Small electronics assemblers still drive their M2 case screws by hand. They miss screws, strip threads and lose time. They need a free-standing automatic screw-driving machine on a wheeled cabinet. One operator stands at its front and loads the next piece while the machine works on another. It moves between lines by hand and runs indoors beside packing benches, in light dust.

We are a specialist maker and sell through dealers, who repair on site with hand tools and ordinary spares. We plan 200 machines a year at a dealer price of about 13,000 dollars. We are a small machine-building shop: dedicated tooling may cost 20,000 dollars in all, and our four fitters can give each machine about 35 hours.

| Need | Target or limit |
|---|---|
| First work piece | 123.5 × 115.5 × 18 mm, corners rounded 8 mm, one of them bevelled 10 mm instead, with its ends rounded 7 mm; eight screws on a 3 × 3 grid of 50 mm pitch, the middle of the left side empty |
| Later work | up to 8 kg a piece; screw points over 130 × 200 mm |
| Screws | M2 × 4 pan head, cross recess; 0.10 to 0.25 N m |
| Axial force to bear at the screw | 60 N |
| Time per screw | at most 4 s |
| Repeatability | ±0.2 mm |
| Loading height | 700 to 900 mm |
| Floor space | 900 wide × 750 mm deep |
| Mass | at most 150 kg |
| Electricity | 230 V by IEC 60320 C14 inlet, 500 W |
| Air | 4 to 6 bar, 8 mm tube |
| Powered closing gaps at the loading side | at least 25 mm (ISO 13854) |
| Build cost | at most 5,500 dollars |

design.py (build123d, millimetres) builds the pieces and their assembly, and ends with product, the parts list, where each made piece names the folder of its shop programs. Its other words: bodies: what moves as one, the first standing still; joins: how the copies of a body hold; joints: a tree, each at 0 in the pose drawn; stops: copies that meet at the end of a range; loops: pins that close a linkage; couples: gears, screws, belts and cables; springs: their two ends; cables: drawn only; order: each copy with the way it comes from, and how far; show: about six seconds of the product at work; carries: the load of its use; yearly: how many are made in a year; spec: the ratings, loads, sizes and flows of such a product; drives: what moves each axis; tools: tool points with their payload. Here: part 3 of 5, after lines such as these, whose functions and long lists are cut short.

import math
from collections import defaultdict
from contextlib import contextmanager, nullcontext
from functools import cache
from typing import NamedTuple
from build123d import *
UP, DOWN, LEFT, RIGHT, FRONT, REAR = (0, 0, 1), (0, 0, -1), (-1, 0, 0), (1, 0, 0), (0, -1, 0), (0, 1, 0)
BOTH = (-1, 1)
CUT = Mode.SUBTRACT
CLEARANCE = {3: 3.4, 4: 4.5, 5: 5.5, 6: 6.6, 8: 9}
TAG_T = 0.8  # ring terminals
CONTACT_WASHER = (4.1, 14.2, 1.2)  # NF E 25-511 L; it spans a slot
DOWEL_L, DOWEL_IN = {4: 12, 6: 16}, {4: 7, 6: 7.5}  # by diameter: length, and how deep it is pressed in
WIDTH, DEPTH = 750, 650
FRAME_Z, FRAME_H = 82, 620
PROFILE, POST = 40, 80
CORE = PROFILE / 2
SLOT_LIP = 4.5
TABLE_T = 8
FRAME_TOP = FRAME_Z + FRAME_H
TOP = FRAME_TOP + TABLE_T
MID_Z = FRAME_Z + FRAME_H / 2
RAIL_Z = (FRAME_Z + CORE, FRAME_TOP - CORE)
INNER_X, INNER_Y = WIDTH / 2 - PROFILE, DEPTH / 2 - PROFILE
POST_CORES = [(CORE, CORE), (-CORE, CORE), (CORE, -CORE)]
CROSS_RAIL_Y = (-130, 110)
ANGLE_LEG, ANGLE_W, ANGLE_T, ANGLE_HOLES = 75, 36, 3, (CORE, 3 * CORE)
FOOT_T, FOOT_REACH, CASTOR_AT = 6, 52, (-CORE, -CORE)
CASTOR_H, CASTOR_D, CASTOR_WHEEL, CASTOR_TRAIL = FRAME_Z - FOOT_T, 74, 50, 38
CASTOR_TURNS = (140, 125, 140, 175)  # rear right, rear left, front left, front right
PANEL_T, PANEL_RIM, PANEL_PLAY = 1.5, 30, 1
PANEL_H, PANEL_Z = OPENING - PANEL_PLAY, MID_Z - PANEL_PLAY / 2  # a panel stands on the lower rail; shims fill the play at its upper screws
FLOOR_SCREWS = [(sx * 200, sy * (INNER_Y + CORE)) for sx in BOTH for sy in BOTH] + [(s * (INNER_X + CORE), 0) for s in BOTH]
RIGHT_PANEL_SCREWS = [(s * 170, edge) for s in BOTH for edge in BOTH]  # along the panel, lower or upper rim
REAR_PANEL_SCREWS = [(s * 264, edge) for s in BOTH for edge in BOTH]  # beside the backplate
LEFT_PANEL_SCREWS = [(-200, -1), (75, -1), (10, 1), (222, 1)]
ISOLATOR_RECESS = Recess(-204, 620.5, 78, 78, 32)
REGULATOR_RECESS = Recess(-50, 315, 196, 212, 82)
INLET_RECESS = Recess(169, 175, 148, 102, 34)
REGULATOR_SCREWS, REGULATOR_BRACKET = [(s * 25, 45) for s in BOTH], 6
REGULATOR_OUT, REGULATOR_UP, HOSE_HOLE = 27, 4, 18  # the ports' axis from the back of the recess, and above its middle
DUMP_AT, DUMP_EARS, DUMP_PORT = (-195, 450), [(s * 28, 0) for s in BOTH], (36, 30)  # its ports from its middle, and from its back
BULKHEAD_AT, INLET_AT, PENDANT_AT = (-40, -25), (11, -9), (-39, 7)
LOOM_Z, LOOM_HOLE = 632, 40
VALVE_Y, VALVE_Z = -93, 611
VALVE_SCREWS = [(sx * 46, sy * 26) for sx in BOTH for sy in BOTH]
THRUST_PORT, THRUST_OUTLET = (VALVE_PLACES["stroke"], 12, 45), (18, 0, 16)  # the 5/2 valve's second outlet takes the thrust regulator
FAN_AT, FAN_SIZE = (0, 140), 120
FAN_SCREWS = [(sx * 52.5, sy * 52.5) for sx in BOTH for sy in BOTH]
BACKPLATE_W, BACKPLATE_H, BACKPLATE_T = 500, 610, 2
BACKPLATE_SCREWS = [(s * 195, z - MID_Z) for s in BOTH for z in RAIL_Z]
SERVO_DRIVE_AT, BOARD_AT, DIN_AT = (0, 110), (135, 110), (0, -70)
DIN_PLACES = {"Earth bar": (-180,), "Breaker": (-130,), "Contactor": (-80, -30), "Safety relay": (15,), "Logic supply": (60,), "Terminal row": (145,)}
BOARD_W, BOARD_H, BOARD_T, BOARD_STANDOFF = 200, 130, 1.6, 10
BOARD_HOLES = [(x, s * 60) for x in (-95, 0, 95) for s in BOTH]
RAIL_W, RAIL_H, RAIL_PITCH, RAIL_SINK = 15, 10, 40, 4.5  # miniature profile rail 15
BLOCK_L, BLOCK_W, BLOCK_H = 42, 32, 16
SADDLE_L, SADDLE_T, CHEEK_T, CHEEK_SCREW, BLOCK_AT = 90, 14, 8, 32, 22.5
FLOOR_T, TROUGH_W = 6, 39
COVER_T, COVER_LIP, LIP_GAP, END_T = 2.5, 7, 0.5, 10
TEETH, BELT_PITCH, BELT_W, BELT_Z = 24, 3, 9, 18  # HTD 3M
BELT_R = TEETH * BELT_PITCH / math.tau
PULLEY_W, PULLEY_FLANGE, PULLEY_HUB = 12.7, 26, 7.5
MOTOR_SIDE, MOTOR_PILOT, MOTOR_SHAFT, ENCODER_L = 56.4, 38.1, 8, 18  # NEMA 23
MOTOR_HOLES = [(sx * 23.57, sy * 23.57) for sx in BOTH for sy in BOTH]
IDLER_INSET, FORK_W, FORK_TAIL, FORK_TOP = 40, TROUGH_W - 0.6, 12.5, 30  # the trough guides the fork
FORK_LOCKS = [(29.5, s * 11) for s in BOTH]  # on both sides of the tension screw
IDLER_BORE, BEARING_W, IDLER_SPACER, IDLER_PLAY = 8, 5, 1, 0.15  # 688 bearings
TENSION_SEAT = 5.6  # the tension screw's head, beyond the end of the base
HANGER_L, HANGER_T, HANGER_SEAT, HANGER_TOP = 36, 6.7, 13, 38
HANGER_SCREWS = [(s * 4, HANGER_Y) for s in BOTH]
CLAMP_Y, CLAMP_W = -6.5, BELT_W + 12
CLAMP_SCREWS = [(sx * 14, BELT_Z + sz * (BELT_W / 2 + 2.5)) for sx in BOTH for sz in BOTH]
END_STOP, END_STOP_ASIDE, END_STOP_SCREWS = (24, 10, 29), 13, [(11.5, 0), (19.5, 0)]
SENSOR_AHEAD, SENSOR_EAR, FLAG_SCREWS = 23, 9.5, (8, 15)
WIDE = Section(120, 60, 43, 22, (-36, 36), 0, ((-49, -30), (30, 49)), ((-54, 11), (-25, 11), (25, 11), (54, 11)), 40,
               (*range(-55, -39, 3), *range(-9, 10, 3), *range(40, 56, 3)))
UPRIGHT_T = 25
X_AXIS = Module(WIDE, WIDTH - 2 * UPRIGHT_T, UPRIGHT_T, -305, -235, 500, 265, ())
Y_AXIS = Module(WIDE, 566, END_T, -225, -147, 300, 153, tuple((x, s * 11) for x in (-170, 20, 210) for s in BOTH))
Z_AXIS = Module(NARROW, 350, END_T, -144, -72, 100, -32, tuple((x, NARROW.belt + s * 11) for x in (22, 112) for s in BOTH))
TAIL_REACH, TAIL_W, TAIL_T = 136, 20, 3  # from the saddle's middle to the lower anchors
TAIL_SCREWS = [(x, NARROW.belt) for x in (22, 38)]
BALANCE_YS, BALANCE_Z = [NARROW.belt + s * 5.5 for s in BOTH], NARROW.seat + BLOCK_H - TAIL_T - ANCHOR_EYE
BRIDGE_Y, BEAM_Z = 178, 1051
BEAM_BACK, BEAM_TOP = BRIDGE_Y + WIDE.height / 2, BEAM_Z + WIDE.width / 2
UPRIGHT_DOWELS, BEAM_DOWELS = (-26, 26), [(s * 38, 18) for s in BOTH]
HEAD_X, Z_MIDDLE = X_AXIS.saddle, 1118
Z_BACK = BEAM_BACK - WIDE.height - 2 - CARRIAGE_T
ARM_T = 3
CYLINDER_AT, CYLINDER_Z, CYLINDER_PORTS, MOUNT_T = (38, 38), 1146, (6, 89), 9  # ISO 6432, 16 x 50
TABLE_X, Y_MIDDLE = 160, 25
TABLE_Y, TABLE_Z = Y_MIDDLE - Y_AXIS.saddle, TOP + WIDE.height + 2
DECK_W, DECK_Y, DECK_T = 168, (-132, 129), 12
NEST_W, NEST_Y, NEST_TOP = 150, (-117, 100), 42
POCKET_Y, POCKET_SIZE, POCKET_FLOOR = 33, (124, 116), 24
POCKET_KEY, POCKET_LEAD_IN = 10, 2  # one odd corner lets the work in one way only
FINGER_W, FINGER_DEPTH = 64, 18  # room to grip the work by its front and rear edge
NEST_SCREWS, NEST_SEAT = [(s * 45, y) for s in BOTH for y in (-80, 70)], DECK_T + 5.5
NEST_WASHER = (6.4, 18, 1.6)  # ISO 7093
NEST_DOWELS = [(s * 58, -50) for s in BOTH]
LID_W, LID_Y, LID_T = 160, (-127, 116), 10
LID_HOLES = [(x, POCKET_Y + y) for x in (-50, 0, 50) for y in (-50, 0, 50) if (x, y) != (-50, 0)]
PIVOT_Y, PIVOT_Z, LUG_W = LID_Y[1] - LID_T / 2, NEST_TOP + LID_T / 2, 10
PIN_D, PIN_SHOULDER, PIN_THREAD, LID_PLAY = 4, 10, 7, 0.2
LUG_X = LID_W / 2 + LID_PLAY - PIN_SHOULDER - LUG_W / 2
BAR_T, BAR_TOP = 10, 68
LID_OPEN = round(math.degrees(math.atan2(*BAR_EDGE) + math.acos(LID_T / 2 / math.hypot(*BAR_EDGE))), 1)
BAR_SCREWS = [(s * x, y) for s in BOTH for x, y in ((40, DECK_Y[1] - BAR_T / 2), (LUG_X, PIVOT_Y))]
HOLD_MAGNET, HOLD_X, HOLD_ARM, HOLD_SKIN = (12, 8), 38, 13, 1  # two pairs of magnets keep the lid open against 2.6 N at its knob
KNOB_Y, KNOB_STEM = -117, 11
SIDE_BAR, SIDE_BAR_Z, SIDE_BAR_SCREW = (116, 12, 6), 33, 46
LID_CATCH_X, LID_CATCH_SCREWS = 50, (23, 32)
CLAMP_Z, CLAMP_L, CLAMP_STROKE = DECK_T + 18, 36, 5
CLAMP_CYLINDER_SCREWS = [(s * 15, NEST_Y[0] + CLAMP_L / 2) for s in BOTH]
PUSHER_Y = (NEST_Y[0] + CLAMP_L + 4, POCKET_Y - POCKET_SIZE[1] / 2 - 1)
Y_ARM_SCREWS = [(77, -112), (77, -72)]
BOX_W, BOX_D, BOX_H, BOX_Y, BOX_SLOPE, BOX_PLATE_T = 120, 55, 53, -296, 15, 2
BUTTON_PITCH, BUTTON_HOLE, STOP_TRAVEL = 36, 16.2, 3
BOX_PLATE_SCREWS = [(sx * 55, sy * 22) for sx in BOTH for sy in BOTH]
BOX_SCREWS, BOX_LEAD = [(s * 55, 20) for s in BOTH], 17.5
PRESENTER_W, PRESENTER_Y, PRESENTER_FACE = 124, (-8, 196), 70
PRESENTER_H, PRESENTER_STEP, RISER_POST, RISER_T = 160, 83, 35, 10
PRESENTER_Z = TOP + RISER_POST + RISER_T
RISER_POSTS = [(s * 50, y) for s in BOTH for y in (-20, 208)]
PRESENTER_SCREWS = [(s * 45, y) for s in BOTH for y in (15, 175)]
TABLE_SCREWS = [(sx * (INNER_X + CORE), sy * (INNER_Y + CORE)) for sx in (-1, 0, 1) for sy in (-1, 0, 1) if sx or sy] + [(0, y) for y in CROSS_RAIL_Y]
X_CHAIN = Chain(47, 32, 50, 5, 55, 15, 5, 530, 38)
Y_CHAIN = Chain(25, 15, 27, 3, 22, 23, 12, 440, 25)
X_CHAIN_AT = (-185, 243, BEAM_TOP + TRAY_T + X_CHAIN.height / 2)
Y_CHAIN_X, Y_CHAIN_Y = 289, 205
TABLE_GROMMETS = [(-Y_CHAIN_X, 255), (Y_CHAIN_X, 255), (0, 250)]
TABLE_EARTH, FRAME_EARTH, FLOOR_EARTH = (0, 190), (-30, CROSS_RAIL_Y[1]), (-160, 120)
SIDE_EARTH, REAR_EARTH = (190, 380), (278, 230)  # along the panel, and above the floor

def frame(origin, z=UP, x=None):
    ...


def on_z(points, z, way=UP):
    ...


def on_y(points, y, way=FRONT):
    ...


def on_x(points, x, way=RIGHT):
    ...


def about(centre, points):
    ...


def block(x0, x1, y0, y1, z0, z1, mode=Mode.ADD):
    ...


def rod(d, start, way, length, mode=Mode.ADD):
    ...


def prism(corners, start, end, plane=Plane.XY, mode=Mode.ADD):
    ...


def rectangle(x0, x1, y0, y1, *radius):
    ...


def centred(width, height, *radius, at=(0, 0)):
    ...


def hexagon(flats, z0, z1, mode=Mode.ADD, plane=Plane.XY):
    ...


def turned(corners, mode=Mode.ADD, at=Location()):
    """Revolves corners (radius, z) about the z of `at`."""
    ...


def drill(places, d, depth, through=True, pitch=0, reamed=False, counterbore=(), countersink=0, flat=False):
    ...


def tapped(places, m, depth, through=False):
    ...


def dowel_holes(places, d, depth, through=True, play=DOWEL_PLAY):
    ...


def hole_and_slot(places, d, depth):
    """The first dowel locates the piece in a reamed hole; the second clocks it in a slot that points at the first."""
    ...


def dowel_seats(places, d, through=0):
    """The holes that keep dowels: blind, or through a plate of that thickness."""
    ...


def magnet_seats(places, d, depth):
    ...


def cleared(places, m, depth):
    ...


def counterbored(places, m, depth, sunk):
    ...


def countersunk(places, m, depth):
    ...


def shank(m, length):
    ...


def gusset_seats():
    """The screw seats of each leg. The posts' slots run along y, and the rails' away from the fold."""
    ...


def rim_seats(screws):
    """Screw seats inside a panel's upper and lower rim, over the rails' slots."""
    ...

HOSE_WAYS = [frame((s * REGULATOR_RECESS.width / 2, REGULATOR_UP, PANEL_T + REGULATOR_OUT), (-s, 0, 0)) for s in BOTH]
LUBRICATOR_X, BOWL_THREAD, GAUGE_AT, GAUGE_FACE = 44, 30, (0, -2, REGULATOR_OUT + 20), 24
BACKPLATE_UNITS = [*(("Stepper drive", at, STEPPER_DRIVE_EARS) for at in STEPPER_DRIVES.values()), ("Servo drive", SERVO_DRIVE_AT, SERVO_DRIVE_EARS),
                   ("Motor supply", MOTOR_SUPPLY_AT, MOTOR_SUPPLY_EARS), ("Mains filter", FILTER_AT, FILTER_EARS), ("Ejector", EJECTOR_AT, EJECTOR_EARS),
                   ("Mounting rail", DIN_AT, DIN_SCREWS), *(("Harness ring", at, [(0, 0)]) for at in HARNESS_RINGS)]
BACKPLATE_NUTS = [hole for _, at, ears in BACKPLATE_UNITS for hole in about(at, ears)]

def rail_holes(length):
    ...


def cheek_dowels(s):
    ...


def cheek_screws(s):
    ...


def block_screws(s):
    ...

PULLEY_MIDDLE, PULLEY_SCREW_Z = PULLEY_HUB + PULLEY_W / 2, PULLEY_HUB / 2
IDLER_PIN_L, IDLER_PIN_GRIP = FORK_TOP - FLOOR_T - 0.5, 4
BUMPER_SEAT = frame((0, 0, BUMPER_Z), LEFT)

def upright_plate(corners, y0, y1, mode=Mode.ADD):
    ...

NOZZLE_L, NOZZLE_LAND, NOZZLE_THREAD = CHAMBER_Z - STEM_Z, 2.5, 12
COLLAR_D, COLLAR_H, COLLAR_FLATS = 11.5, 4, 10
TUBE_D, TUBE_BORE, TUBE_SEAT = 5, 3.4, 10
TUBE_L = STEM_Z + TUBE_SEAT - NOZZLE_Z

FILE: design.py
def nozzle_profile():
    top, seat = NOZZLE_L + NOZZLE_THREAD, TUBE_D / 2
    return [(seat, 0), (3, 0), (3.25, 6), (3.25, NOZZLE_L - COLLAR_H), (COLLAR_D / 2, NOZZLE_L - COLLAR_H), (COLLAR_D / 2, NOZZLE_L), (4, NOZZLE_L),
            (4, top - 0.7), (3.3, top), (2.3, top), (2.3, TUBE_SEAT), (seat, TUBE_SEAT)]


def make_nozzle():
    with BuildPart() as nozzle:
        turned(nozzle_profile())
        for s in BOTH:  # spanner flats
            block(-COLLAR_D, COLLAR_D, s * COLLAR_FLATS / 2, s * COLLAR_D, NOZZLE_L - COLLAR_H, NOZZLE_L, CUT)
    return nozzle.part


def nozzle_tube_profile():
    """The pocket at the tip takes the 4 mm head of an M2 pan screw, ISO 7045; the other end is turned down for the glue."""
    r, bore, seat = TUBE_D / 2, TUBE_BORE / 2, TUBE_L - TUBE_SEAT - 0.5
    return [(2.1, 0), (r, 0), (r, seat), (r - 0.02, seat), (r - 0.02, TUBE_L), (bore, TUBE_L), (bore, 1.5), (2.1, 1.5)]


def make_nozzle_tube():
    with BuildPart() as tube:
        turned(nozzle_tube_profile())
    return tube.part


# ---------------------------------------------------------------- Fixtures, button boxes and presenter

DECK_SCREWS, DECK_DOWELS = ([(v, u) for u, v in holes(WIDE)] for holes in (cheek_screws, cheek_dowels))


def make_table_plate():
    with BuildPart() as plate:
        prism(rectangle(-DECK_W / 2, DECK_W / 2, *DECK_Y, 3), 0, DECK_T)
        countersunk(on_z(DECK_SCREWS, DECK_T), 4, DECK_T)
        tapped(on_z(NEST_SCREWS, DECK_T), 6, DECK_T, through=True)
        hole_and_slot(on_z(DECK_DOWELS, 0, DOWN), 4, DECK_T)
        dowel_seats(on_z(NEST_DOWELS, DECK_T), 6, DECK_T)
        tapped(on_z(CLAMP_CYLINDER_SCREWS + [(s * x, y) for s in BOTH for x, y in Y_ARM_SCREWS], DECK_T), 4, DECK_T, through=True)
        countersunk(on_z(BAR_SCREWS, 0, DOWN), 4, DECK_T)
    return plate.part


def pocket_outline():
    *corners, (x, y, _) = centred(*POCKET_SIZE, 8, at=(0, POCKET_Y))
    return [*corners, (x + POCKET_KEY, y, 6.5), (x, y - POCKET_KEY, 6.5)]


def make_nest():
    with BuildPart() as nest:
        prism(rectangle(-NEST_W / 2, NEST_W / 2, *NEST_Y, 2), DECK_T, NEST_TOP)
        prism(pocket_outline(), POCKET_FLOOR, NEST_TOP, mode=CUT)
        chamfer(nest.faces().sort_by(Axis.Z)[-1].inner_wires()[0].edges(), POCKET_LEAD_IN)
        prism(centred(FINGER_W, POCKET_SIZE[1] + 2 * FINGER_DEPTH, 8, at=(0, POCKET_Y)), POCKET_FLOOR, NEST_TOP, mode=CUT)
        prism(rectangle(-30, 30, NEST_Y[0] - 10, PUSHER_Y[0] + 4, 7), DECK_T, NEST_TOP, mode=CUT)  # room for the clamp cylinder
        block(-7, 7, PUSHER_Y[0], POCKET_Y, POCKET_FLOOR, NEST_TOP, CUT)
        drill(on_z(NEST_SCREWS, NEST_TOP), CLEARANCE[6], NEST_TOP - DECK_T, counterbore=(NEST_WASHER[1] + 1, NEST_TOP - NEST_SEAT))
        dowel_holes(on_z(NEST_DOWELS, NEST_TOP), 6, NEST_TOP - DECK_T, play=0)
        for s in BOTH:
            tapped(on_x([(e * SIDE_BAR_SCREW, SIDE_BAR_Z) for e in BOTH], s * NEST_W / 2, (s, 0, 0)), 3, 8)
        tapped(on_y([(s * LID_CATCH_X, z) for s in BOTH for z in LID_CATCH_SCREWS], NEST_Y[0]), 3, 8)
    return nest.part


def make_side_bar():
    length, width, t = SIDE_BAR
    with BuildPart() as bar:
        prism(centred(length, width, 1), 0, t)
        countersunk(on_z([(s * SIDE_BAR_SCREW, 0) for s in BOTH], t), 3, t)
    return bar.part


LID_PINS = [frame((s * (LUG_X + LUG_W / 2), PIVOT_Y, PIVOT_Z), (s, 0, 0)) for s in BOTH]
BAR_HOLDS = on_y([(s * HOLD_X, PIVOT_Z + HOLD_ARM) for s in BOTH], DECK_Y[1], REAR)
LID_HOLDS = on_z([(s * HOLD_X, PIVOT_Y - HOLD_ARM - 1) for s in BOTH], NEST_TOP, DOWN)


def make_hinge_bar():
    front = DECK_Y[1] - BAR_T
    with BuildPart() as bar:
        upright_plate([(-LID_W / 2, DECK_T), (LID_W / 2, DECK_T), (LID_W / 2, BAR_TOP, 4), (-LID_W / 2, BAR_TOP, 4)], front, DECK_Y[1])
        for s in BOTH:
            upright_plate(rectangle(s * LUG_X - LUG_W / 2, s * LUG_X + LUG_W / 2, DECK_T, NEST_TOP + LID_T), PIVOT_Y - 5, front)
        tapped(LID_PINS, 3, LUG_W, through=True)
        magnet_seats(BAR_HOLDS, HOLD_MAGNET[0], BAR_T - HOLD_SKIN)
        tapped(on_z(BAR_SCREWS, DECK_T, DOWN), 4, 10)
    return bar.part


LID_MAGNET, LID_MAGNETS = (6, 3), [(s * LID_CATCH_X, NEST_Y[0] - 5) for s in BOTH]


def make_lid():
    top = NEST_TOP + LID_T
    with BuildPart() as lid:
        prism(rectangle(-LID_W / 2, LID_W / 2, *LID_Y, 2), NEST_TOP, top)
        prism(centred(70, 24, 3.2, at=(0, LID_Y[1])), NEST_TOP, top, mode=CUT)
        for s in BOTH:
            prism(centred(LUG_W + 2 * LID_PLAY, 31, 3.2, at=(s * LUG_X, LID_Y[1])), NEST_TOP, top, mode=CUT)
            drill(on_x([(PIVOT_Y, PIVOT_Z)], s * LID_W / 2, (s, 0, 0)), PIN_D, PIN_SHOULDER, reamed=True)
        drill(on_z(LID_HOLES, top), 9, LID_T, countersink=18)  # funnels for the nozzle
        tapped(on_z([(0, KNOB_Y)], top), 5, LID_T, through=True)
        magnet_seats(on_z(LID_MAGNETS, NEST_TOP, DOWN), *LID_MAGNET)
        magnet_seats(LID_HOLDS, HOLD_MAGNET[0], LID_T - HOLD_SKIN)
    return lid.part


def make_lid_pin():
    """A shoulder screw; its shoulder stands on z = 0."""
    r, head = PIN_D / 2 - 0.02, PIN_SHOULDER + 3
    with BuildPart() as pin:
        turned([*shank(3, PIN_THREAD), (1.5, 0), (r, 0), (r, PIN_SHOULDER), (3.5, PIN_SHOULDER), (3.5, head, 0.3), (0, head)])
        hexagon(2, head - 1.5, head, CUT)
    return pin.part


def make_lid_knob():
    with BuildPart() as knob:
        rod(5, (0, 0, 0), DOWN, LID_T)
        rod(9.5, (0, 0, 0), UP, KNOB_STEM + 2)
        with Locations((0, 0, KNOB_STEM + 8)):
            Sphere(10)
    return knob.part


def make_lid_catch():
    with BuildPart() as catch:
        prism(rectangle(-10, 10, -10, 0, 1), DECK_T + 6, NEST_TOP)
        countersunk(on_y([(0, z) for z in LID_CATCH_SCREWS], -10), 3, 10)
    return catch.part


def make_clamp_cylinder():
    start = NEST_Y[0]
    with BuildPart() as body:
        prism(rectangle(-22, 22, start, start + CLAMP_L, 2), DECK_T, NEST_TOP - 3)
        rod(10, (0, start + 14, CLAMP_Z), REAR, 6 + CLAMP_STROKE, CUT)
        rod(4.1, (0, start + 14, CLAMP_Z), REAR, CLAMP_L, CUT)
        rod(5, (0, start, DECK_T + 8), REAR, 4.5, CUT)
        counterbored(on_z(CLAMP_CYLINDER_SCREWS, NEST_TOP - 3), 4, NEST_TOP, 5)
    return body.part


def make_clamp_rod():
    with BuildPart() as piston:
        rod(9.9, (0, NEST_Y[0] + 14, CLAMP_Z), REAR, 6)
        rod(4, (0, NEST_Y[0] + 14, CLAMP_Z), REAR, PUSHER_Y[0] + 8 - NEST_Y[0] - 14)
    return piston.part


PUSHER_L = PUSHER_Y[1] - PUSHER_Y[0]


def pusher_profile():
    return [(0, 0), (5.5, 0), (5.5, PUSHER_L - 0.5), (5, PUSHER_L), (2, PUSHER_L), (2, PUSHER_L - 9.5), (1.65, PUSHER_L - 9.5), (1.65, PUSHER_L - 11), (0, PUSHER_L - 12)]


def make_pusher():
    with BuildPart() as pusher:
        turned(pusher_profile())
    return pusher.part

Y_ARM_CHAIN_SCREWS = [(Y_CHAIN_X - TABLE_X + v, Y_CHAIN_Y - Y_CHAIN.end - u - TABLE_Y) for u, v in Y_CHAIN.screws]


def make_y_chain_arm():
    """Drawn for the right table; the left one is the same piece turned over."""
    tip = Y_CHAIN_X - TABLE_X + Y_CHAIN.width / 2 + 1
    with BuildPart() as arm:
        prism([(71, -122, 2), (tip, -122, 2), (tip, -80, 2), (71, -58, 2)], 0, ARM_T)
        cleared(on_z(Y_ARM_SCREWS, ARM_T), 4, ARM_T)
        tapped(on_z(Y_ARM_CHAIN_SCREWS, ARM_T), 3, ARM_T, through=True)
    return arm.part


BOX_FACE = Location((0, 0, BOX_H), (BOX_SLOPE, 0, 0))


def make_button_box():
    rise = BOX_D / 2 * math.tan(math.radians(BOX_SLOPE))
    with BuildPart() as box:
        prism(centred(BOX_W, BOX_D, 1.5), 0, BOX_H + rise + 1)
        split(bisect_by=Plane(BOX_FACE), keep=Keep.BOTTOM)
        prism(centred(BOX_W - 20, BOX_D - 8, 9), 0, 2 * BOX_H, mode=CUT)
        tapped([BOX_FACE * at for at in on_z(BOX_PLATE_SCREWS, 0)], 3, 7.5)
        tapped(on_z(BOX_SCREWS, 0, DOWN), 4, 10)
        drill(on_y([(0, BELT_Z)], BOX_D / 2, REAR), 10, 4)  # with the button plate off, a key reaches the belt's tension screw
    return box.part


def make_button_plate():
    with BuildPart() as plate:
        prism(centred(BOX_W - 1, BOX_D, 1.5), 0, BOX_PLATE_T)
        drill(on_z([(k * BUTTON_PITCH, 0) for k in (-1, 0, 1)], BOX_PLATE_T), BUTTON_HOLE, BOX_PLATE_T)
        cleared(on_z(BOX_PLATE_SCREWS, BOX_PLATE_T), 3, BOX_PLATE_T)
    return plate.part


def make_push_button():
    with BuildPart() as button:
        turned([(0, -22), (7, -22), (7, -9), (8, -9), (8, 0), (9, 0), (9, 1), (8, 2), (6.3, 2), (6.3, 1), (6, 1), (6, 2.3), (0, 2.3)])
    return button.part


def make_stop_button_body():
    with BuildPart() as body:
        turned([(0, -22), (7, -22), (7, -9), (8, -9), (8, 0), (9.5, 0), (9.5, 7), (7.1, 7), (7.1, 1), (0, 1)])
    return body.part


def make_stop_button_head():
    with BuildPart() as head:
        turned([(0, 1 + STOP_TRAVEL), (7, 1 + STOP_TRAVEL), (7, 7 + STOP_TRAVEL), (9.5, 7 + STOP_TRAVEL), (10, 14), (12.5, 15), (12, 26, 3), (0, 27)])
        with Locations((0, 0, 21)), PolarLocations(13.5, 8):
            Cylinder(2, 14, mode=CUT)
    return head.part


def make_riser_plate():
    with BuildPart() as plate:
        prism(rectangle(-65, 65, RISER_POSTS[0][1] - 10, RISER_POSTS[1][1] + 10, 6), 0, RISER_T)
        cleared(on_z(RISER_POSTS, RISER_T), 6, RISER_T)
        cleared(on_z(PRESENTER_SCREWS, RISER_T), 4, RISER_T)
    return plate.part


def presenter_side(proud):
    (front, back), face = PRESENTER_Y, PRESENTER_FACE
    return [(front - proud, 0), (back + proud, 0), (back + proud, PRESENTER_H + proud, 3), (face - proud, PRESENTER_H + proud, 5),
            (face - proud, PRESENTER_STEP + proud, 3), (front - proud, PRESENTER_STEP + proud, 10)]


PRESENTER_HALF = PRESENTER_W / 2 - 2
PRESENTER_RIVETS = [(172, 152), (85, 152), (188, 120), (188, 50), (30, 76), (10, 10), (180, 10)]
SEPARATOR_RIVETS = [(s * 29, 28) for s in BOTH]
PRESENTER_VENTS, VENT_Z, VENT_SIZE = range(100, 171, 7), 53, (3, 11)
COUNTER_WINDOW = rectangle(12, 50, 118, 146)


def make_presenter_case():
    with BuildPart() as case:
        prism(presenter_side(0), -PRESENTER_HALF, PRESENTER_HALF, Plane.YZ)
        block(-55, 55, PRESENTER_FACE + 14, PRESENTER_Y[1] - 6, 60, PRESENTER_H, CUT)  # hopper
        block(-PRESENTER_HALF, PRESENTER_HALF, PRESENTER_FACE + 10, PRESENTER_Y[1] - 3, PRESENTER_H - 2, PRESENTER_H, CUT)
        block(-12, 8, PRESENTER_FACE - 4, PRESENTER_FACE + 14, PRESENTER_STEP, PRESENTER_STEP + 18, CUT)  # outlet
        block(-14, 14, PRESENTER_Y[0], PRESENTER_Y[0] + 6, 45, PRESENTER_STEP, CUT)
        block(-14, 14, PRESENTER_Y[0] + 0.5, PRESENTER_Y[0] + 6, 57, 60)  # the ledge of the separator's bracket
        for s in BOTH:
            rod(4, (s * 9, PRESENTER_Y[0] + 6, 75), FRONT, 1)
            rod(4, (s * 9, PRESENTER_Y[0] + 3, 60), UP, 2)
            block(s * (PRESENTER_HALF - 15), s * PRESENTER_HALF, PRESENTER_VENTS[0] - 3, PRESENTER_VENTS[-1] + 3, 30, VENT_Z + 6, CUT)
            for y, z in PRESENTER_RIVETS:
                rod(3, (s * PRESENTER_HALF, y, z), (s, 0, 0), 2)
                rod(5.5, (s * PRESENTER_W / 2, y, z), (s, 0, 0), 1)
        for x, y in SEPARATOR_RIVETS:
            rod(3, (x, y, PRESENTER_STEP), UP, 1.5)
            rod(5.5, (x, y, PRESENTER_STEP + 1.5), UP, 1)
        upright_plate(COUNTER_WINDOW, PRESENTER_FACE, PRESENTER_FACE + 10, CUT)
        tapped(on_z(PRESENTER_SCREWS, 0, DOWN), 4, 8)
    return case.part


def make_presenter_cheek():
    with BuildPart() as cheek:
        prism(presenter_side(1), -1, 1, Plane.YZ)
        drill(on_x(PRESENTER_RIVETS, 1), 3, 2)
        for y in PRESENTER_VENTS:
            prism(centred(*VENT_SIZE, 1.4, at=(y, VENT_Z)), -1, 1, Plane.YZ, CUT)
    return cheek.part


def make_presenter_lid():
    with BuildPart() as lid:
        block(-PRESENTER_HALF, PRESENTER_HALF, PRESENTER_FACE + 10, PRESENTER_Y[1] - 3, PRESENTER_H - 2, PRESENTER_H)
        block(-PRESENTER_HALF, PRESENTER_HALF, 152, 153, PRESENTER_H - 1, PRESENTER_H, CUT)  # seam between its two leaves
        for y in (136, 177):
            rod(16, (42, y, PRESENTER_H), DOWN, 2, CUT)
    return lid.part


def make_presenter_display():
    with BuildPart() as display:
        upright_plate(rectangle(8, 54, 114, 150, 2), PRESENTER_FACE - 1.5, PRESENTER_FACE)
        upright_plate(COUNTER_WINDOW, PRESENTER_FACE, PRESENTER_FACE + 10)
        upright_plate(rectangle(15, 47, 131, 146), PRESENTER_FACE - 1.5, PRESENTER_FACE - 0.5, CUT)
        for x in (17, 31, 45):
            rod(7, (x, PRESENTER_FACE, 121), FRONT, 2.5)
    return display.part


def make_presenter_separator():
    """The feed rail with its head guide, and the notched disc that offers one screw on the bit's line. The disc is fixed here"""
    z = PRESENTER_STEP
    with BuildPart() as separator:
        prism(rectangle(-36, 36, -6, 36, 4), z, z + 1.5)
        drill(on_z(SEPARATOR_RIVETS, z + 1.5), 3, 1.5)
        rod(34, (0, 15, z + 1.5), UP, 1.5)
        with Locations((0, 15, z + 3)), PolarLocations(16, 4):
            Box(4.2, 2.2, 3, mode=CUT)
        rod(8, (0, 15, z + 3), UP, 2)
        for s in BOTH:
            block(s * 1.1, s * 4, 33, PRESENTER_FACE + 12, z, z + 5)
            block(s * 22, s * 32, -6, 6, z + 1.5, z + 8)  # light barrier
        block(8, 11, 34, PRESENTER_FACE - 4, z, z + 26)
        block(-1, 11, 38, PRESENTER_FACE - 6, z + 16, z + 19)
        block(-1, 1, 34, PRESENTER_FACE - 4, z + 7, z + 19)
        rod(7, (5, 50, z + 19), UP, 10)
        for at in [(5, 41, z + 19), (5, 60, z + 19), *[(s * 27, 0, z + 8) for s in BOTH]]:  # screw heads
            rod(4, at, UP, 1.2)
    return separator.part


# ---------------------------------------------------------------- Putting it together, in order

PLACES, BODIES = defaultdict(list), defaultdict(list, frame=[])
JOINS, JOINTS, LOOPS, COUPLES, DRIVES, STOPS, SPRINGS = [], [], [], [], [], [], []
EARTH_TAGS = {}
BENCHES = [[]]  # the order of assembly, then the groups being built aside
SCREW_STANDARDS = {"Cap": "ISO4762", "Button": "ISO7380", "Countersunk": "ISO10642"}


def numbers(vector):
    return [round(v, 4) for v in vector]


def spot(at, *point):
    return numbers((at * Pos(*point)).position)


def heading(at, way=UP):
    return numbers((at * Pos(way)).position - at.position)


def place(piece, at, body="frame"):
    PLACES[piece].append(at)
    name = f"{piece}-{len(PLACES[piece])}"
    BODIES[body].append(name)
    return name


def put(names, way, travel, then=None, **words):
    """`then`: a second move, beyond the first."""
    moves = {"path": [numbers(Vector(way) * travel), list(then)]} if then else {"from": list(way), "travel": travel}
    BENCHES[-1].append({"put": names, **moves, **words})


def fit(piece, at, way=UP, travel=80, body="frame"):
    """Puts one copy; it comes from `way` in its own frame."""
    name = place(piece, at, body)
    put([name], heading(at, way), travel)
    return name


def screws(kind, m, length, at, seats, body="frame", clear=3, then=None):
    """`clear`: how far beyond its length a screw is drawn back."""
    put([place(f"{kind} screw M{m}x{length}", at * seat, body) for seat in seats], heading(at * seats[0]), length + clear, then)


def nuts(piece, at, seats, body="frame"):
    put([place(piece, at * seat, body) for seat in seats], heading(at * seats[0]), 10)


def dowels(d, at, seats, keeper, body="frame"):
    for seat in seats:
        JOINS.append([fit(f"Dowel {d}x{DOWEL_L[d]}", at * seat * Pos(0, 0, -DOWEL_IN[d]), UP, 15, body), keeper, "press"])


def panel_mount(parts, at, sheet, d, moving=()):
    """A unit goes through its hole from the front, and takes a nut behind."""
    put([*(place(piece, at) for piece in parts), *moving], heading(at), 60)
    fit(f"Panel nut M{d}", at * frame((0, 0, -sheet), DOWN), UP, 30)


def hammer_nuts(m, at, seats, grip):
    """Drops a nut into the slot under each screw seat, and turns it a quarter; the slot runs along the seat's x."""
    for seat in seats:
        nut = at * seat * Pos(0, 0, -grip - SLOT_LIP)
        put([place(f"Hammer nut M{m}", nut)], heading(nut), 14, turn={"at": spot(nut, 0, 0, 0), "axis": heading(nut), "angle": 90})


@contextmanager
def group(name, way, travel, then=None):
    BENCHES.append([])
    yield
    steps = BENCHES.pop()
    BENCHES[-1].append({"group": name, "steps": steps})
    put(["@" + name], way, travel, then)


def joint(name, kind, on, at, axis, span=None, **words):
    """Each joint moves the body of its own name."""
    JOINTS.append({"name": name, "type": kind, "on": on, "moves": name, "at": list(at), "axis": list(axis), **({"range": list(span)} if span else {}), **words})


WORLD = Location()
CORNERS = [Location((sx * INNER_X, sy * INNER_Y, FRAME_Z), (0, 0, turn)) for sx, sy, turn in ((1, 1, 0), (-1, 1, 90), (-1, -1, 180), (1, -1, 270))]
LEFT_PANEL = frame((-WIDTH / 2, 0, PANEL_Z), RIGHT, REAR)
RIGHT_PANEL = frame((WIDTH / 2, 0, PANEL_Z), LEFT, FRONT)
REAR_PANEL = frame((0, DEPTH / 2, PANEL_Z), FRONT, RIGHT)
BACKPLATE = frame((0, INNER_Y - BACKPLATE_T, MID_Z), FRONT, RIGHT)  # its face
VALVES = LEFT_PANEL * Pos(VALVE_Y, VALVE_Z - PANEL_Z, PANEL_T)
DUMP_VALVE = LEFT_PANEL * Pos(DUMP_AT[0], DUMP_AT[1] - PANEL_Z, PANEL_T + 1)
X_FRAME = frame((0, BEAM_BACK, BEAM_Z), FRONT, RIGHT)
Z_FRAME = frame((HEAD_X, Z_BACK, Z_MIDDLE), FRONT, DOWN)
HEAD = Pos(HEAD_X, 0, 0)
CYLINDER = HEAD * Location((*CYLINDER_AT, CYLINDER_Z), (0, 0, -35))
SIDES = {"left": -1, "right": 1}
Y_FRAMES = {hand: frame((side * TABLE_X, Y_MIDDLE, TOP), UP, FRONT) for hand, side in SIDES.items()}
CHAINS = {"x": (X_CHAIN, Pos(X_CHAIN_AT)),
          **{f"y {hand}": (Y_CHAIN, frame((side * Y_CHAIN_X, Y_CHAIN_Y, TOP + Y_CHAIN.height / 2), UP, FRONT)) for hand, side in SIDES.items()}}


def recess_frame(recess):
    """On the visible face of a recess's back."""
    return frame((recess.depth - WIDTH / 2, recess.y, recess.z), LEFT, FRONT)


REGULATOR = recess_frame(REGULATOR_RECESS) * Pos(0, REGULATOR_UP)


def earth_tag(name, at, body="frame"):
    EARTH_TAGS[name] = at
    fit("Earth tag", at, UP, 15, body)


def earth_stud(name, sheet, at, body="frame"):
    """A stud welded inside a painted sheet, with its tag and nut"""
    JOINS.append([fit("Earth stud", at, UP, 15, body), sheet, "weld"])
    earth_tag(name, at * Pos(0, 0, 1), body)
    fit("Nut M4", at * Pos(0, 0, 1 + TAG_T), UP, 15, body)


def fit_angle(piece, at, flat, raised):
    """A steel angle in an inner corner, with the screw seats of its two legs."""
    hammer_nuts(6, at, flat + raised, ANGLE_T)
    fit(piece, at, (1, 0, 1), 30)
    screws("Button", 6, 12, at, flat)
    screws("Button", 6, 12, at, raised)


def build_frame():
    for corner in CORNERS:
        fit("Corner post", corner)
    for z, legs in zip(RAIL_Z, ((LEFT, FRONT), (FRONT, LEFT))):
        for s in BOTH:
            fit("Long rail", Pos(0, s * (INNER_Y + CORE), z), (0, s, 0))
            fit("Short rail", Location((s * (INNER_X + CORE), 0, z), (0, 0, 90)), (0, -s, 0))
        for corner in CORNERS:
            fit_angle("Corner gusset", corner * frame((0, 0, z - FRAME_Z), *legs), *gusset_seats())
    for y in CROSS_RAIL_Y:
        fit("Cross rail", Pos(0, y, RAIL_Z[1]))
        inward = -math.copysign(1, y)
        for s in BOTH:
            fit_angle("Frame angle", frame((s * INNER_X, y + inward * CORE, RAIL_Z[1]), (0, inward, 0), (-s, 0, 0)),
                      [frame((h, 0, ANGLE_T), UP, RIGHT) for h in ANGLE_HOLES], [frame((ANGLE_T, 0, h), RIGHT, UP) for h in ANGLE_HOLES])
    seats = [frame((x, y, FRAME_Z - PANEL_T), DOWN, RIGHT if y else REAR) for x, y in FLOOR_SCREWS]
    hammer_nuts(5, WORLD, seats, PANEL_T)
    with group("floor", DOWN, 80):
        earth_stud("floor", fit("Floor panel", Pos(0, 0, FRAME_Z - PANEL_T)), frame((*FLOOR_EARTH, FRAME_Z), UP, LEFT))
    screws("Button", 5, 10, WORLD, seats)
    earth, grip = frame((*FRAME_EARTH, FRAME_TOP - PROFILE), DOWN, LEFT), CONTACT_WASHER[2] + TAG_T
    hammer_nuts(4, earth, [Pos(0, 0, grip)], grip)
    fit("Contact washer", earth, UP, 15)
    earth_tag("frame", earth * Pos(0, 0, CONTACT_WASHER[2]))
    screws("Button", 4, 10, earth, [Pos(0, 0, grip)])
    for k, (corner, turn) in enumerate(zip(CORNERS, CASTOR_TURNS), 1):
        fit("Foot plate", corner * Pos(0, 0, -FOOT_T), DOWN)
        screws("Countersunk", 6, 20, corner, on_z(POST_CORES, -FOOT_T, DOWN))
        castor = Location(spot(corner, *CASTOR_AT, -FRAME_Z), (0, 0, turn))
        swivel, wheel = f"castor {k}", f"castor wheel {k}"
        put([place("Castor stem", castor), place("Castor body", castor, swivel), place("Castor pad", castor, swivel), place("Castor wheel", castor, wheel)], DOWN, 20)
        nuts("Thin nut M12", castor, on_z([(0, 0)], FRAME_Z))
        joint(swivel, "hinge", "frame", spot(castor, 0, 0, CASTOR_H - 10), UP)
        joint(wheel, "hinge", swivel, spot(castor, CASTOR_TRAIL, 0, CASTOR_WHEEL / 2), heading(castor, REAR))


def build_backplate():
    """It is fitted out and wired on the bench, and lowered into the open frame."""
    seats = [frame((x, y, 0), UP, RIGHT) for x, y in BACKPLATE_SCREWS]
    hammer_nuts(5, BACKPLATE, seats, BACKPLATE_T)
    board = BACKPLATE * Pos(*BOARD_AT)
    with group("backplate", FRONT, 10, then=(0, 0, FRAME_H)):
        plate = fit("Backplate", BACKPLATE * Pos(0, 0, -BACKPLATE_T))
        for seat in on_z(BACKPLATE_NUTS, -BACKPLATE_T, DOWN):
            JOINS.append([fit("Clinch nut M4", BACKPLATE * seat, UP, 5), plate, "press"])
        for seat in on_z(BOARD_HOLES, -BACKPLATE_T):
            JOINS.append([fit("Board standoff", board * seat, DOWN, 15), plate, "press"])
        for piece, at, ears in BACKPLATE_UNITS:
            fit(piece, BACKPLATE * Pos(*at))
            screws("Button", 4, 6, BACKPLATE, on_z(about(at, ears), 1 if piece == "Mounting rail" else 2))
        for piece, places in DIN_PLACES.items():
            for x in places:
                JOINS.append([fit(piece, BACKPLATE * Pos(x, DIN_AT[1])), "Mounting rail-1", "snap"])
        fit("Controller board", board * Pos(0, 0, BOARD_STANDOFF))
        screws("Button", 3, 6, board, on_z(BOARD_HOLES, BOARD_STANDOFF + BOARD_T))
    for seat in seats:
        screws("Button", 5, 10, BACKPLATE, [seat], clear=10 if seat.position.Y > 0 else 220, then=(0, 0, FRAME_H))


@contextmanager
def panel(name, at, rim_screws):
    """Builds a panel aside, pushes it into its opening and screws its rims to the rails."""
    seats = [(seat, edge > 0) for seat, (_, edge) in zip(rim_seats(rim_screws), rim_screws)]
    for seat, upper in seats:
        hammer_nuts(5, at, [seat], PANEL_T + PANEL_PLAY * upper)
    with group(name.lower(), heading(at, DOWN), 160):
        yield fit(name, at)
    for seat, upper in seats:
        if upper:
            fit("Panel shim", at * seat * Pos(0, 0, -PANEL_T - PANEL_PLAY), REAR, 40)
        screws("Button", 5, 10, at, [seat], then=heading(at, (0, 0, 200)))


def build_panels():
    with panel("Rear panel", REAR_PANEL, REAR_PANEL_SCREWS) as sheet:
        earth_stud("rear", sheet, frame((REAR_EARTH[0], DEPTH / 2 - PANEL_T, REAR_EARTH[1]), FRONT, DOWN))
    with panel("Right panel", RIGHT_PANEL, RIGHT_PANEL_SCREWS) as sheet:
        earth_stud("right", sheet, frame((WIDTH / 2 - PANEL_T, *SIDE_EARTH), LEFT, UP))
        fan = RIGHT_PANEL * Pos(*FAN_AT, PANEL_T)
        fit("Fan", fan)
        screws("Button", 4, 35, fan, on_z(FAN_SCREWS, -PANEL_T, DOWN))
        nuts("Lock nut M4", fan, on_z(FAN_SCREWS, 25))
    with panel("Left panel", LEFT_PANEL, LEFT_PANEL_SCREWS) as sheet:
        earth_stud("left", sheet, frame((PANEL_T - WIDTH / 2, *SIDE_EARTH), RIGHT, UP))
        isolator, regulator, inlet = (recess_frame(r) for r in (ISOLATOR_RECESS, REGULATOR_RECESS, INLET_RECESS))
        for piece, at in (("Isolator recess", isolator), ("Regulator recess", regulator), ("Inlet recess", inlet)):
            JOINS.append([fit(piece, at * Pos(0, 0, -PANEL_T), DOWN), sheet, "weld"])  # TIG stitches from inside; the trays' corners are welded shut with them
        switch = [place("Isolator switch", isolator), place("Isolator shaft", isolator, "isolator")]
        put(switch, RIGHT, 40)
        fit("Isolator collar", isolator)
        JOINS.append([fit("Isolator knob", isolator, body="isolator"), switch[1], "press"])
        joint("isolator", "hinge", "frame", spot(isolator, 0, 0, 0), RIGHT, (0, 90), holds_by=switch)
        panel_mount(["Air bulkhead"], inlet * Pos(*BULKHEAD_AT), PANEL_T, 16)
        panel_mount(["Pendant socket"], inlet * Pos(*PENDANT_AT), PANEL_T, 12)
        JOINS.append([fit("Mains inlet", inlet * Pos(*INLET_AT)), "Inlet recess-1", "snap"])
        JOINS.append([fit("Inlet boot", inlet * Pos(*INLET_AT), DOWN, 30), "Mains inlet-1", "press"])
        for way in HOSE_WAYS:
            fit("Hose grommet", regulator * Pos(0, 0, -PANEL_T) * way, UP, 15)
        for seat in on_z(REGULATOR_SCREWS, -PANEL_T, DOWN):
            JOINS.append([fit("Clinch nut M5", REGULATOR * seat, UP, 5), "Regulator recess-1", "press"])
        with group("regulator", LEFT, 100):
            fit("Regulator body", REGULATOR)
            put([place("Gauge case", REGULATOR * Pos(GAUGE_AT)), place("Gauge dial", REGULATOR * Pos(GAUGE_AT) * Pos(0, 0, GAUGE_FACE))], LEFT, 20)
            fit("Slide valve", REGULATOR * frame((-32, 0, REGULATOR_OUT), LEFT))
        screws("Button", 5, 10, REGULATOR, on_z(REGULATOR_SCREWS, REGULATOR_BRACKET), clear=REGULATOR_RECESS.depth)
        for x in (0, LUBRICATOR_X):
            put([place("Regulator bowl", REGULATOR * frame((x, -25, REGULATOR_OUT), FRONT))], DOWN, 10, then=(-100, 0, 0))
        fit("Valve manifold", VALVES)
        screws("Button", 3, 6, VALVES, on_z(VALVE_SCREWS, -PANEL_T, DOWN))
        fit("Thrust regulator", VALVES * Pos(THRUST_PORT))
        for seat in on_z(DUMP_EARS, -1):
            JOINS.append([fit("Weld stud", DUMP_VALVE * seat, UP, 15), sheet, "weld"])
        fit("Dump valve", DUMP_VALVE)
        nuts("Nut M4", DUMP_VALVE, on_z(DUMP_EARS, 2))
        fit("Loom grommet", frame((-WIDTH / 2, BRIDGE_Y, LOOM_Z), LEFT), UP, 15)


def upright_frame(side):
    return frame((side * X_AXIS.length / 2, BRIDGE_Y, TOP), (side, 0, 0), (0, side, 0))


def upright_seats(places, z):
    return on_z([(side * (WIDTH - UPRIGHT_T) / 2, BRIDGE_Y + y) for side in BOTH for y in places], z)


def build_table():
    seats = [frame((x, y, TOP), UP, REAR if x else RIGHT) for x, y in TABLE_SCREWS if not (x and y)]
    hammer_nuts(6, WORLD, seats, TABLE_T)
    with group("table", UP, 60):
        top, earth = fit("Tabletop", Pos(0, 0, FRAME_TOP)), frame((*TABLE_EARTH, FRAME_TOP), DOWN, RIGHT)
        earth_tag("table", earth)
        screws("Button", 4, 8, earth, on_z([(0, 0)], TAG_T))
        dowels(6, WORLD, upright_seats(UPRIGHT_DOWELS, TOP), top)
        for at in Y_FRAMES.values():
            dowels(4, at, on_z(Y_AXIS.dowels, 0), top)
    screws("Countersunk", 6, 16, WORLD, seats)
    screws("Countersunk", 6, 20, WORLD, on_z([(x, y) for x, y in TABLE_SCREWS if x and y], TOP))
    for at in on_z(TABLE_GROMMETS, TOP):
        fit("Table grommet", at, UP, 20)


def fit_guides(axis, m, at, on):
    """Screws the rails down, and slides two blocks onto each."""
    s = m.section
    for y in s.rails:
        rail = at * Pos(m.rail_middle, y, s.seat)
        fit(f"Guide rail {m.rail_length}", rail, body=on)
        screws("Cap", 3, 10, rail, on_z([(x, 0) for x in rail_holes(m.rail_length)], RAIL_H - RAIL_SINK), on)
        for e in BOTH:
            fit("Guide block", at * Pos(m.saddle + e * BLOCK_AT, y, s.seat), RIGHT, m.length / 2 - m.saddle + 50, axis)


def fit_motor(axis, m, at, on):
    """The motor with its pulley, from the back of the base. The X motor's socket looks down."""
    rotor, size, motor = f"{axis} motor", "Short" if m is Z_AXIS else "Long", at * Pos(m.motor, m.section.belt)
    with group(rotor, heading(at, DOWN), 60):
        stator, shaft = place(f"{size} stepper", motor * Rot(0, 0, -90 if m is X_AXIS else 0), on), place(f"{size} stepper rotor", motor, rotor)
        put([stator, shaft], UP, 10)
        hub = motor * Pos(0, 0, BELT_Z - PULLEY_MIDDLE)
        pulley = fit("Pulley", hub, body=rotor)
        for way, radius in ((RIGHT, 3.5), (REAR, MOTOR_SHAFT / 2)):
            fit("Set screw", hub * frame((0, 0, PULLEY_SCREW_Z), way) * Pos(0, 0, radius + 4), UP, 10, rotor)
    screws("Cap", 4, 12, motor, on_z(MOTOR_HOLES, -5, DOWN), on)
    torque, speed = (1.2, 300) if m is Z_AXIS else (1.9, 500)
    pull = torque * 1000 / BELT_R  # at holding torque; half of it is counted on at speed
    DRIVES.append({"joint": axis, "by": [stator, shaft], "rated": int(pull / 2), "peak": int(0.8 * pull), "speed": speed})
    return pulley


def fit_idler(idler, fork, on):
    carrier = fit("Idler fork", fork, body=on)
    with group(idler, heading(fork, LEFT), 40):
        wheel = fit("Idler", fork * Pos(0, 0, BELT_Z), body=idler)
        for way in (UP, DOWN):
            face = fork * frame((0, 0, BELT_Z), way) * Pos(0, 0, PULLEY_W / 2)
            outer, inner = place("Bearing outer ring", face * Pos(0, 0, -BEARING_W), idler), place("Bearing inner ring", face * Pos(0, 0, -BEARING_W), on)
            put([outer, inner], heading(face), 15)
            fit("Spacer ring", face, UP, 10, on)
            JOINS.append([outer, wheel, "press"])
            if way is UP:
                fit("Bearing spacer", fork * Pos(0, 0, BELT_Z - PULLEY_W / 2 + BEARING_W), DOWN, 15, on)
    JOINS.append([fit("Idler pin", fork * Pos(0, 0, FORK_TOP - IDLER_PIN_L), UP, 40, on), carrier, "press"])
    return wheel


def fit_saddle(axis, m, at):
    s, under = m.section, m.section.seat + BLOCK_H
    with group(f"{axis} saddle", heading(at), 80):
        slide = fit("Z saddle" if m is Z_AXIS else "Wide saddle", at, body=axis)
        dowels(4, at, on_z(cheek_dowels(s), s.height + 2), slide, axis)
        flag = at * frame((-SADDLE_L / 2, s.rails[-1], under + SADDLE_T / 2), LEFT, FRONT)
        fit("Home flag", flag, body=axis)
        screws("Button", 3, 6, flag, on_z([(x, 0) for x in FLAG_SCREWS], 1), axis)
        if m is Z_AXIS:
            fit("Spring tail", at * Pos(0, 0, under - TAIL_T), DOWN, body=axis)
            screws("Button", 3, 8, at, on_z(TAIL_SCREWS, under - TAIL_T, DOWN), axis)
            nuts("Spring anchor", at, on_z([(TAIL_REACH, y) for y in BALANCE_YS], under - TAIL_T, DOWN), axis)
    return slide


def fit_drive(axis, m, at, on, pulley, sense):
    """Idler, belt, saddle, stops and home sensor. sense: 1 if the axis counts from the motor toward the idler."""
    s, rotor, idler = m.section, f"{axis} motor", f"{axis} idler"
    motor, fork, saddle = at * Pos(m.motor, s.belt), at * Pos(m.idler, s.belt), at * Pos(m.saddle, 0)
    hanger = saddle * Pos(0, s.belt)
    with group(f"{axis} drive", heading(at), 80):  # the belt is closed on the bench; still slack, its loop slips over the motor's pulley
        wheel = fit_idler(idler, fork, on)
        belt = place(f"{axis[0].upper()} belt", motor * Pos(0, 0, BELT_Z - BELT_W / 2), on)
        BENCHES[-1].append({"put": [belt], "in_place": "threaded"})
        fit("Belt hanger", hanger, FRONT, 20, axis)
        clamp = fit("Belt clamp", hanger, UP, 40, axis)
        screws("Button", 3, 12, hanger, on_y(CLAMP_SCREWS, CLAMP_Y, REAR), axis)
        slide = fit_saddle(axis, m, saddle)
        screws("Cap", 3, 30, hanger, on_z(HANGER_SCREWS, HANGER_SEAT, DOWN), axis)
    screws("Cap", 3, 12, saddle, on_z(block_screws(s), s.seat + BLOCK_H + SADDLE_T - 5.5), axis)
    ends = [sense * (u - m.saddle) for u in (m.home, m.home + m.stroke)]
    for k, (seat, end) in enumerate(zip(m.end_stops, ends), 1):
        with group(f"{axis} stop {k}", heading(at), 50):
            fit("End stop", at * seat, body=on)
            STOPS.append({"joint": axis, "at": end, "between": [slide, fit("Bumper", at * seat * BUMPER_SEAT, UP, 12, on)]})
        screws("Cap", 4, 35, at * seat, on_z(END_STOP_SCREWS, END_STOP[2]), on)
    sensor = at * Pos(*m.sensor, s.seat)
    fit("Home sensor", sensor, body=on)
    screws("Cap", 3, 8, sensor, on_z([(e * SENSOR_EAR, 0) for e in BOTH], 3.5), on)
    joint(axis, "slide", on, spot(saddle, 0, s.rails[-1], s.seat + RAIL_H), heading(at, (sense, 0, 0)), sorted(ends))
    joint(rotor, "hinge", on, spot(motor, 0, 0, 0), heading(at))
    joint(idler, "hinge", on, spot(fork, 0, 0, BELT_Z), heading(at))
    COUPLES.append({"follows": rotor, "drive": axis, "ratio": sense * 360 / (TEETH * BELT_PITCH), "between": [pulley, clamp], "belt": belt})
    COUPLES.append({"follows": idler, "drive": rotor, "between": [wheel, pulley], "belt": belt})


def fit_end_plate(piece, m, at, on, end, anchors=()):
    plate = at * frame((end * m.length / 2, 0, 0), (end, 0, 0), (0, end, 0))
    with group(piece.lower(), heading(plate), 30) if anchors else nullcontext():
        fit(piece, plate, UP, 30, on)
        for y in anchors:
            fit("Spring anchor", plate * frame((end * y, BALANCE_Z, 0), DOWN), UP, 10, on)
    screws("Cap", 5, 14, plate, on_z([(end * y, z) for y, z in m.section.end_screws], END_T - 5), on, 8)


def tension_belt(m, at, on):
    """To 35 N a run: 70 N on the motor's shaft, 18 mm from its flange, where 75 N at 20 mm are allowed. Then the fork is locked."""
    screws("Cap", 4, 30, at, on_x([(m.section.belt, BELT_Z)], m.length / 2 + TENSION_SEAT), on, m.end)
    screws("Cap", 4, 12, at, on_z(about((m.idler, m.section.belt), FORK_LOCKS), FORK_TAIL), on)


def screw_cover(m, at, on):
    screws("Button", 3, 8, at, on_z(m.cover_screws, m.section.height), on)


def chain_pins_at(c, travel):
    """The chain's pins (x, z) when its moving end has gone `travel` back from where it is drawn."""
    def walk(bend):
        def on_path(s):
            turn = min(max((s - bend) / c.radius, 0), math.pi)
            return min(s, bend) + c.radius * math.sin(turn) - max(s - bend - math.pi * c.radius, 0), c.radius * (1 - math.cos(turn))

        pins, s = [(0, 0)], 0
        for _ in range(c.links):
            s += c.pitch
            while (short := c.pitch - math.dist(on_path(s), pins[-1])) > 1e-7:
                s += short
            pins.append(on_path(s))
        return pins

    bend = (c.links * c.pitch - math.pi * c.radius + c.end - travel) / 2
    for _ in range(8):
        bend += (c.end - travel - walk(bend)[-1][0]) / 2
    return walk(bend)


@cache
def link_angles(c, travel):
    pins = chain_pins_at(c, travel)
    return [math.degrees(math.atan2(abs(b[1] - a[1]), b[0] - a[0])) for a, b in zip(pins, pins[1:])]


def link_body(axis, k):
    return f"{axis} link {k + 1}" if k >= CHAINS[axis][0].still else "frame"


def link_frames(axis):
    c, at = CHAINS[axis]
    return [at * Location((x, 0, z), (0, -angle, 0)) for (x, z), angle in zip(chain_pins_at(c, 0), link_angles(c, 0))]


def moving_end(axis):
    c, at = CHAINS[axis]
    return at * Pos(c.end, 0, 2 * c.radius)


def lay_chain(axis):
    """The links snap together."""
    c, angles = CHAINS[axis][0], link_angles(CHAINS[axis][0], 0)
    fold = 2 * math.degrees(math.asin(c.pitch / 2 / c.radius))
    for k, at in enumerate(link_frames(axis)):
        BENCHES[-1].append({"put": [place(f"{axis[0].upper()} chain link", at, link_body(axis, k))], "in_place": "opened"})
        if k >= c.still:
            bent = angles[k] - angles[k - 1]
            joint(link_body(axis, k), "hinge", link_body(axis, k - 1), spot(at, 0, 0, 0), heading(at, FRONT), numbers((-bent, fold - bent)), limp=True)
    LOOPS.append({"between": [link_body(axis, c.links - 1), axis], "at": spot(moving_end(axis), 0, 0, 0), "axis": heading(at, FRONT)})

def build_station(hand):
    """A Y unit with its table, fixture, chain and button box."""
    side, at, axis, lid, clamp = SIDES[hand], Y_FRAMES[hand], f"y {hand}", f"lid {hand}", f"clamp {hand}"
    with group(f"{axis} base", UP, 120):
        fit("Y base", at)
        pulley = fit_motor(axis, Y_AXIS, at, "frame")
        fit_guides(axis, Y_AXIS, at, "frame")
    screws("Countersunk", 5, 12, at, on_z(Y_AXIS.mounts, FLOOR_T))
    fit_drive(axis, Y_AXIS, at, "frame", pulley, -1)
    fit_end_plate("Y front plate", Y_AXIS, at, "frame", 1)
    tension_belt(Y_AXIS, at, "frame")
    fit("Y cover", at, LEFT, Y_AXIS.length + 3 * END_T)  # it slides in and out under the table
    fit_end_plate("Y rear plate", Y_AXIS, at, "frame", -1)
    screw_cover(Y_AXIS, at, "frame")

    table = Pos(side * TABLE_X, TABLE_Y, TABLE_Z)
    with group(f"table {hand}", UP, 60):
        deck = fit("Table plate", table, body=axis)
        dowels(6, table, on_z(NEST_DOWELS, DECK_T), deck, axis)
        bar = fit("Hinge bar", table, body=axis)
        screws("Countersunk", 4, 20, table, on_z(BAR_SCREWS, 0, DOWN), axis)
        for seat in BAR_HOLDS:
            JOINS.append([fit("Hold magnet", table * seat * Pos(0, 0, HOLD_SKIN - BAR_T), UP, 15, axis), bar, "glue"])
        arm = table * (Pos(0, 0, -ARM_T) if side > 0 else Rot(0, 180, 0))
        fit("Y chain arm", arm, (0, 0, -side), body=axis)
        screws("Button", 4, 10, table, on_z([(side * x, y) for x, y in Y_ARM_SCREWS], -ARM_T, DOWN), axis)
        fit("Y chain moving end", moving_end(axis), DOWN, body=axis)
        screws("Cap", 3, 5, moving_end(axis), on_z(Y_CHAIN.screws, (Y_CHAIN.height - Y_CHAIN.wall) / 2, DOWN), axis)
    screws("Countersunk", 4, 20, table, on_z(DECK_SCREWS, DECK_T), axis)
    with group(f"nest {hand}", UP, 60):
        nest = fit("Nest", table, body=axis)
        for s in BOTH:
            side_bar = table * frame((s * NEST_W / 2, 0, SIDE_BAR_Z), (s, 0, 0), REAR)
            fit("Side bar", side_bar, body=axis)
            screws("Countersunk", 3, 12, side_bar, on_z([(e * SIDE_BAR_SCREW, 0) for e in BOTH], SIDE_BAR[2]), axis)
            catch = table * Pos(s * LID_CATCH_X, NEST_Y[0])
            fit("Lid switch" if s == side else "Lid catch", catch, FRONT, body=axis)
            screws("Countersunk", 3, 16, catch, on_y([(0, z) for z in LID_CATCH_SCREWS], -10), axis)
    put([place("Washer M6", table * seat, axis) for seat in on_z(NEST_SCREWS, NEST_SEAT)], UP, 30)
    screws("Button", 6, 16, table, on_z(NEST_SCREWS, NEST_SEAT + NEST_WASHER[2]), axis, 15)  # their heads lie under the pocket's floor
    with group(clamp, UP, 60):
        cylinder = [place("Clamp cylinder", table, axis), place("Clamp rod", table, clamp)]
        put(cylinder, UP, 10)
        fit("Pusher", table * frame((0, PUSHER_Y[1], CLAMP_Z), FRONT), DOWN, 20, clamp)
        fit("Elbow", table * frame((0, NEST_Y[0], DECK_T + 8), FRONT, (side, 0, 0)), UP, 15, axis)
    screws("Cap", 4, 30, table, on_z(CLAMP_CYLINDER_SCREWS, NEST_TOP - 8), axis)
    with group(lid, UP, 60):
        plate = fit("Lid", table, body=lid)
        fit("Lid knob", table * Pos(0, KNOB_Y, NEST_TOP + LID_T), body=lid)
        for x, y in LID_MAGNETS:
            JOINS.append([fit("Lid magnet", table * Pos(x, y, NEST_TOP), DOWN, 10, lid), plate, "glue"])
        for seat in LID_HOLDS:
            JOINS.append([fit("Hold magnet", table * seat * Pos(0, 0, HOLD_SKIN - LID_T), UP, 15, lid), plate, "glue"])
    for seat in LID_PINS:
        fit("Lid pin", table * seat, UP, 20, axis)
    joint(lid, "hinge", axis, spot(table, 0, PIVOT_Y, PIVOT_Z), LEFT, (0, LID_OPEN))
    STOPS.extend([{"joint": lid, "at": 0, "between": [plate, nest]}, {"joint": lid, "at": LID_OPEN, "between": [plate, bar]}])
    joint(clamp, "slide", axis, spot(table, 0, PUSHER_Y[0], CLAMP_Z), REAR, (0, CLAMP_STROKE))
    DRIVES.append({"joint": clamp, "by": cylinder, "rated": 26, "peak": 42, "speed": 50})  # at 4 and 6 bar, less the return spring

    fixed_end = CHAINS[axis][1]
    fit("Y chain fixed end", fixed_end)
    screws("Button", 3, 8, fixed_end, on_z(Y_CHAIN.screws, (Y_CHAIN.wall - Y_CHAIN.height) / 2))
    lay_chain(axis)

    box = Pos(side * TABLE_X, BOX_Y, TOP)
    fit("Button box", box)
    screws("Cap", 4, 16, box, on_z(BOX_SCREWS, -TABLE_T, DOWN), clear=60, then=(0, -120, 0))
    with group(f"buttons {hand}", heading(BOX_FACE), 50):
        fit("Button plate", box * BOX_FACE)
        for k in (-1, 0, 1):
            hole = box * BOX_FACE * Pos(k * BUTTON_PITCH, 0, BOX_PLATE_T)
            if k == side == 1:
                panel_mount(["Stop button body"], hole, BOX_PLATE_T, 16, [place("Stop button head", hole, "stop button")])
                joint("stop button", "slide", "frame", spot(hole, 0, 0, 5), heading(hole, DOWN), (0, STOP_TRAVEL),
                      holds_by=["Stop button body-1", "Stop button head-1"])  # a twist frees it
            else:
                panel_mount(["Push button"], hole, BOX_PLATE_T, 16)
    screws("Button", 3, 8, box * BOX_FACE, on_z(BOX_PLATE_SCREWS, BOX_PLATE_T))


def build_presenter():
    at = Pos(0, 0, PRESENTER_Z)
    nuts("Riser post", WORLD, on_z(RISER_POSTS, TOP))
    with group("presenter", UP, 60):
        fit("Riser plate", at * Pos(0, 0, -RISER_T))
        put([*[place(f"Presenter {part}", at) for part in ("case", "lid", "display", "separator")],
             *[place("Presenter cheek", at * Pos(s * (PRESENTER_HALF + 1), 0)) for s in BOTH]], UP, 30)
        screws("Cap", 4, 16, at, on_z(PRESENTER_SCREWS, -RISER_T, DOWN))
    screws("Button", 6, 20, at, on_z(RISER_POSTS, 0))
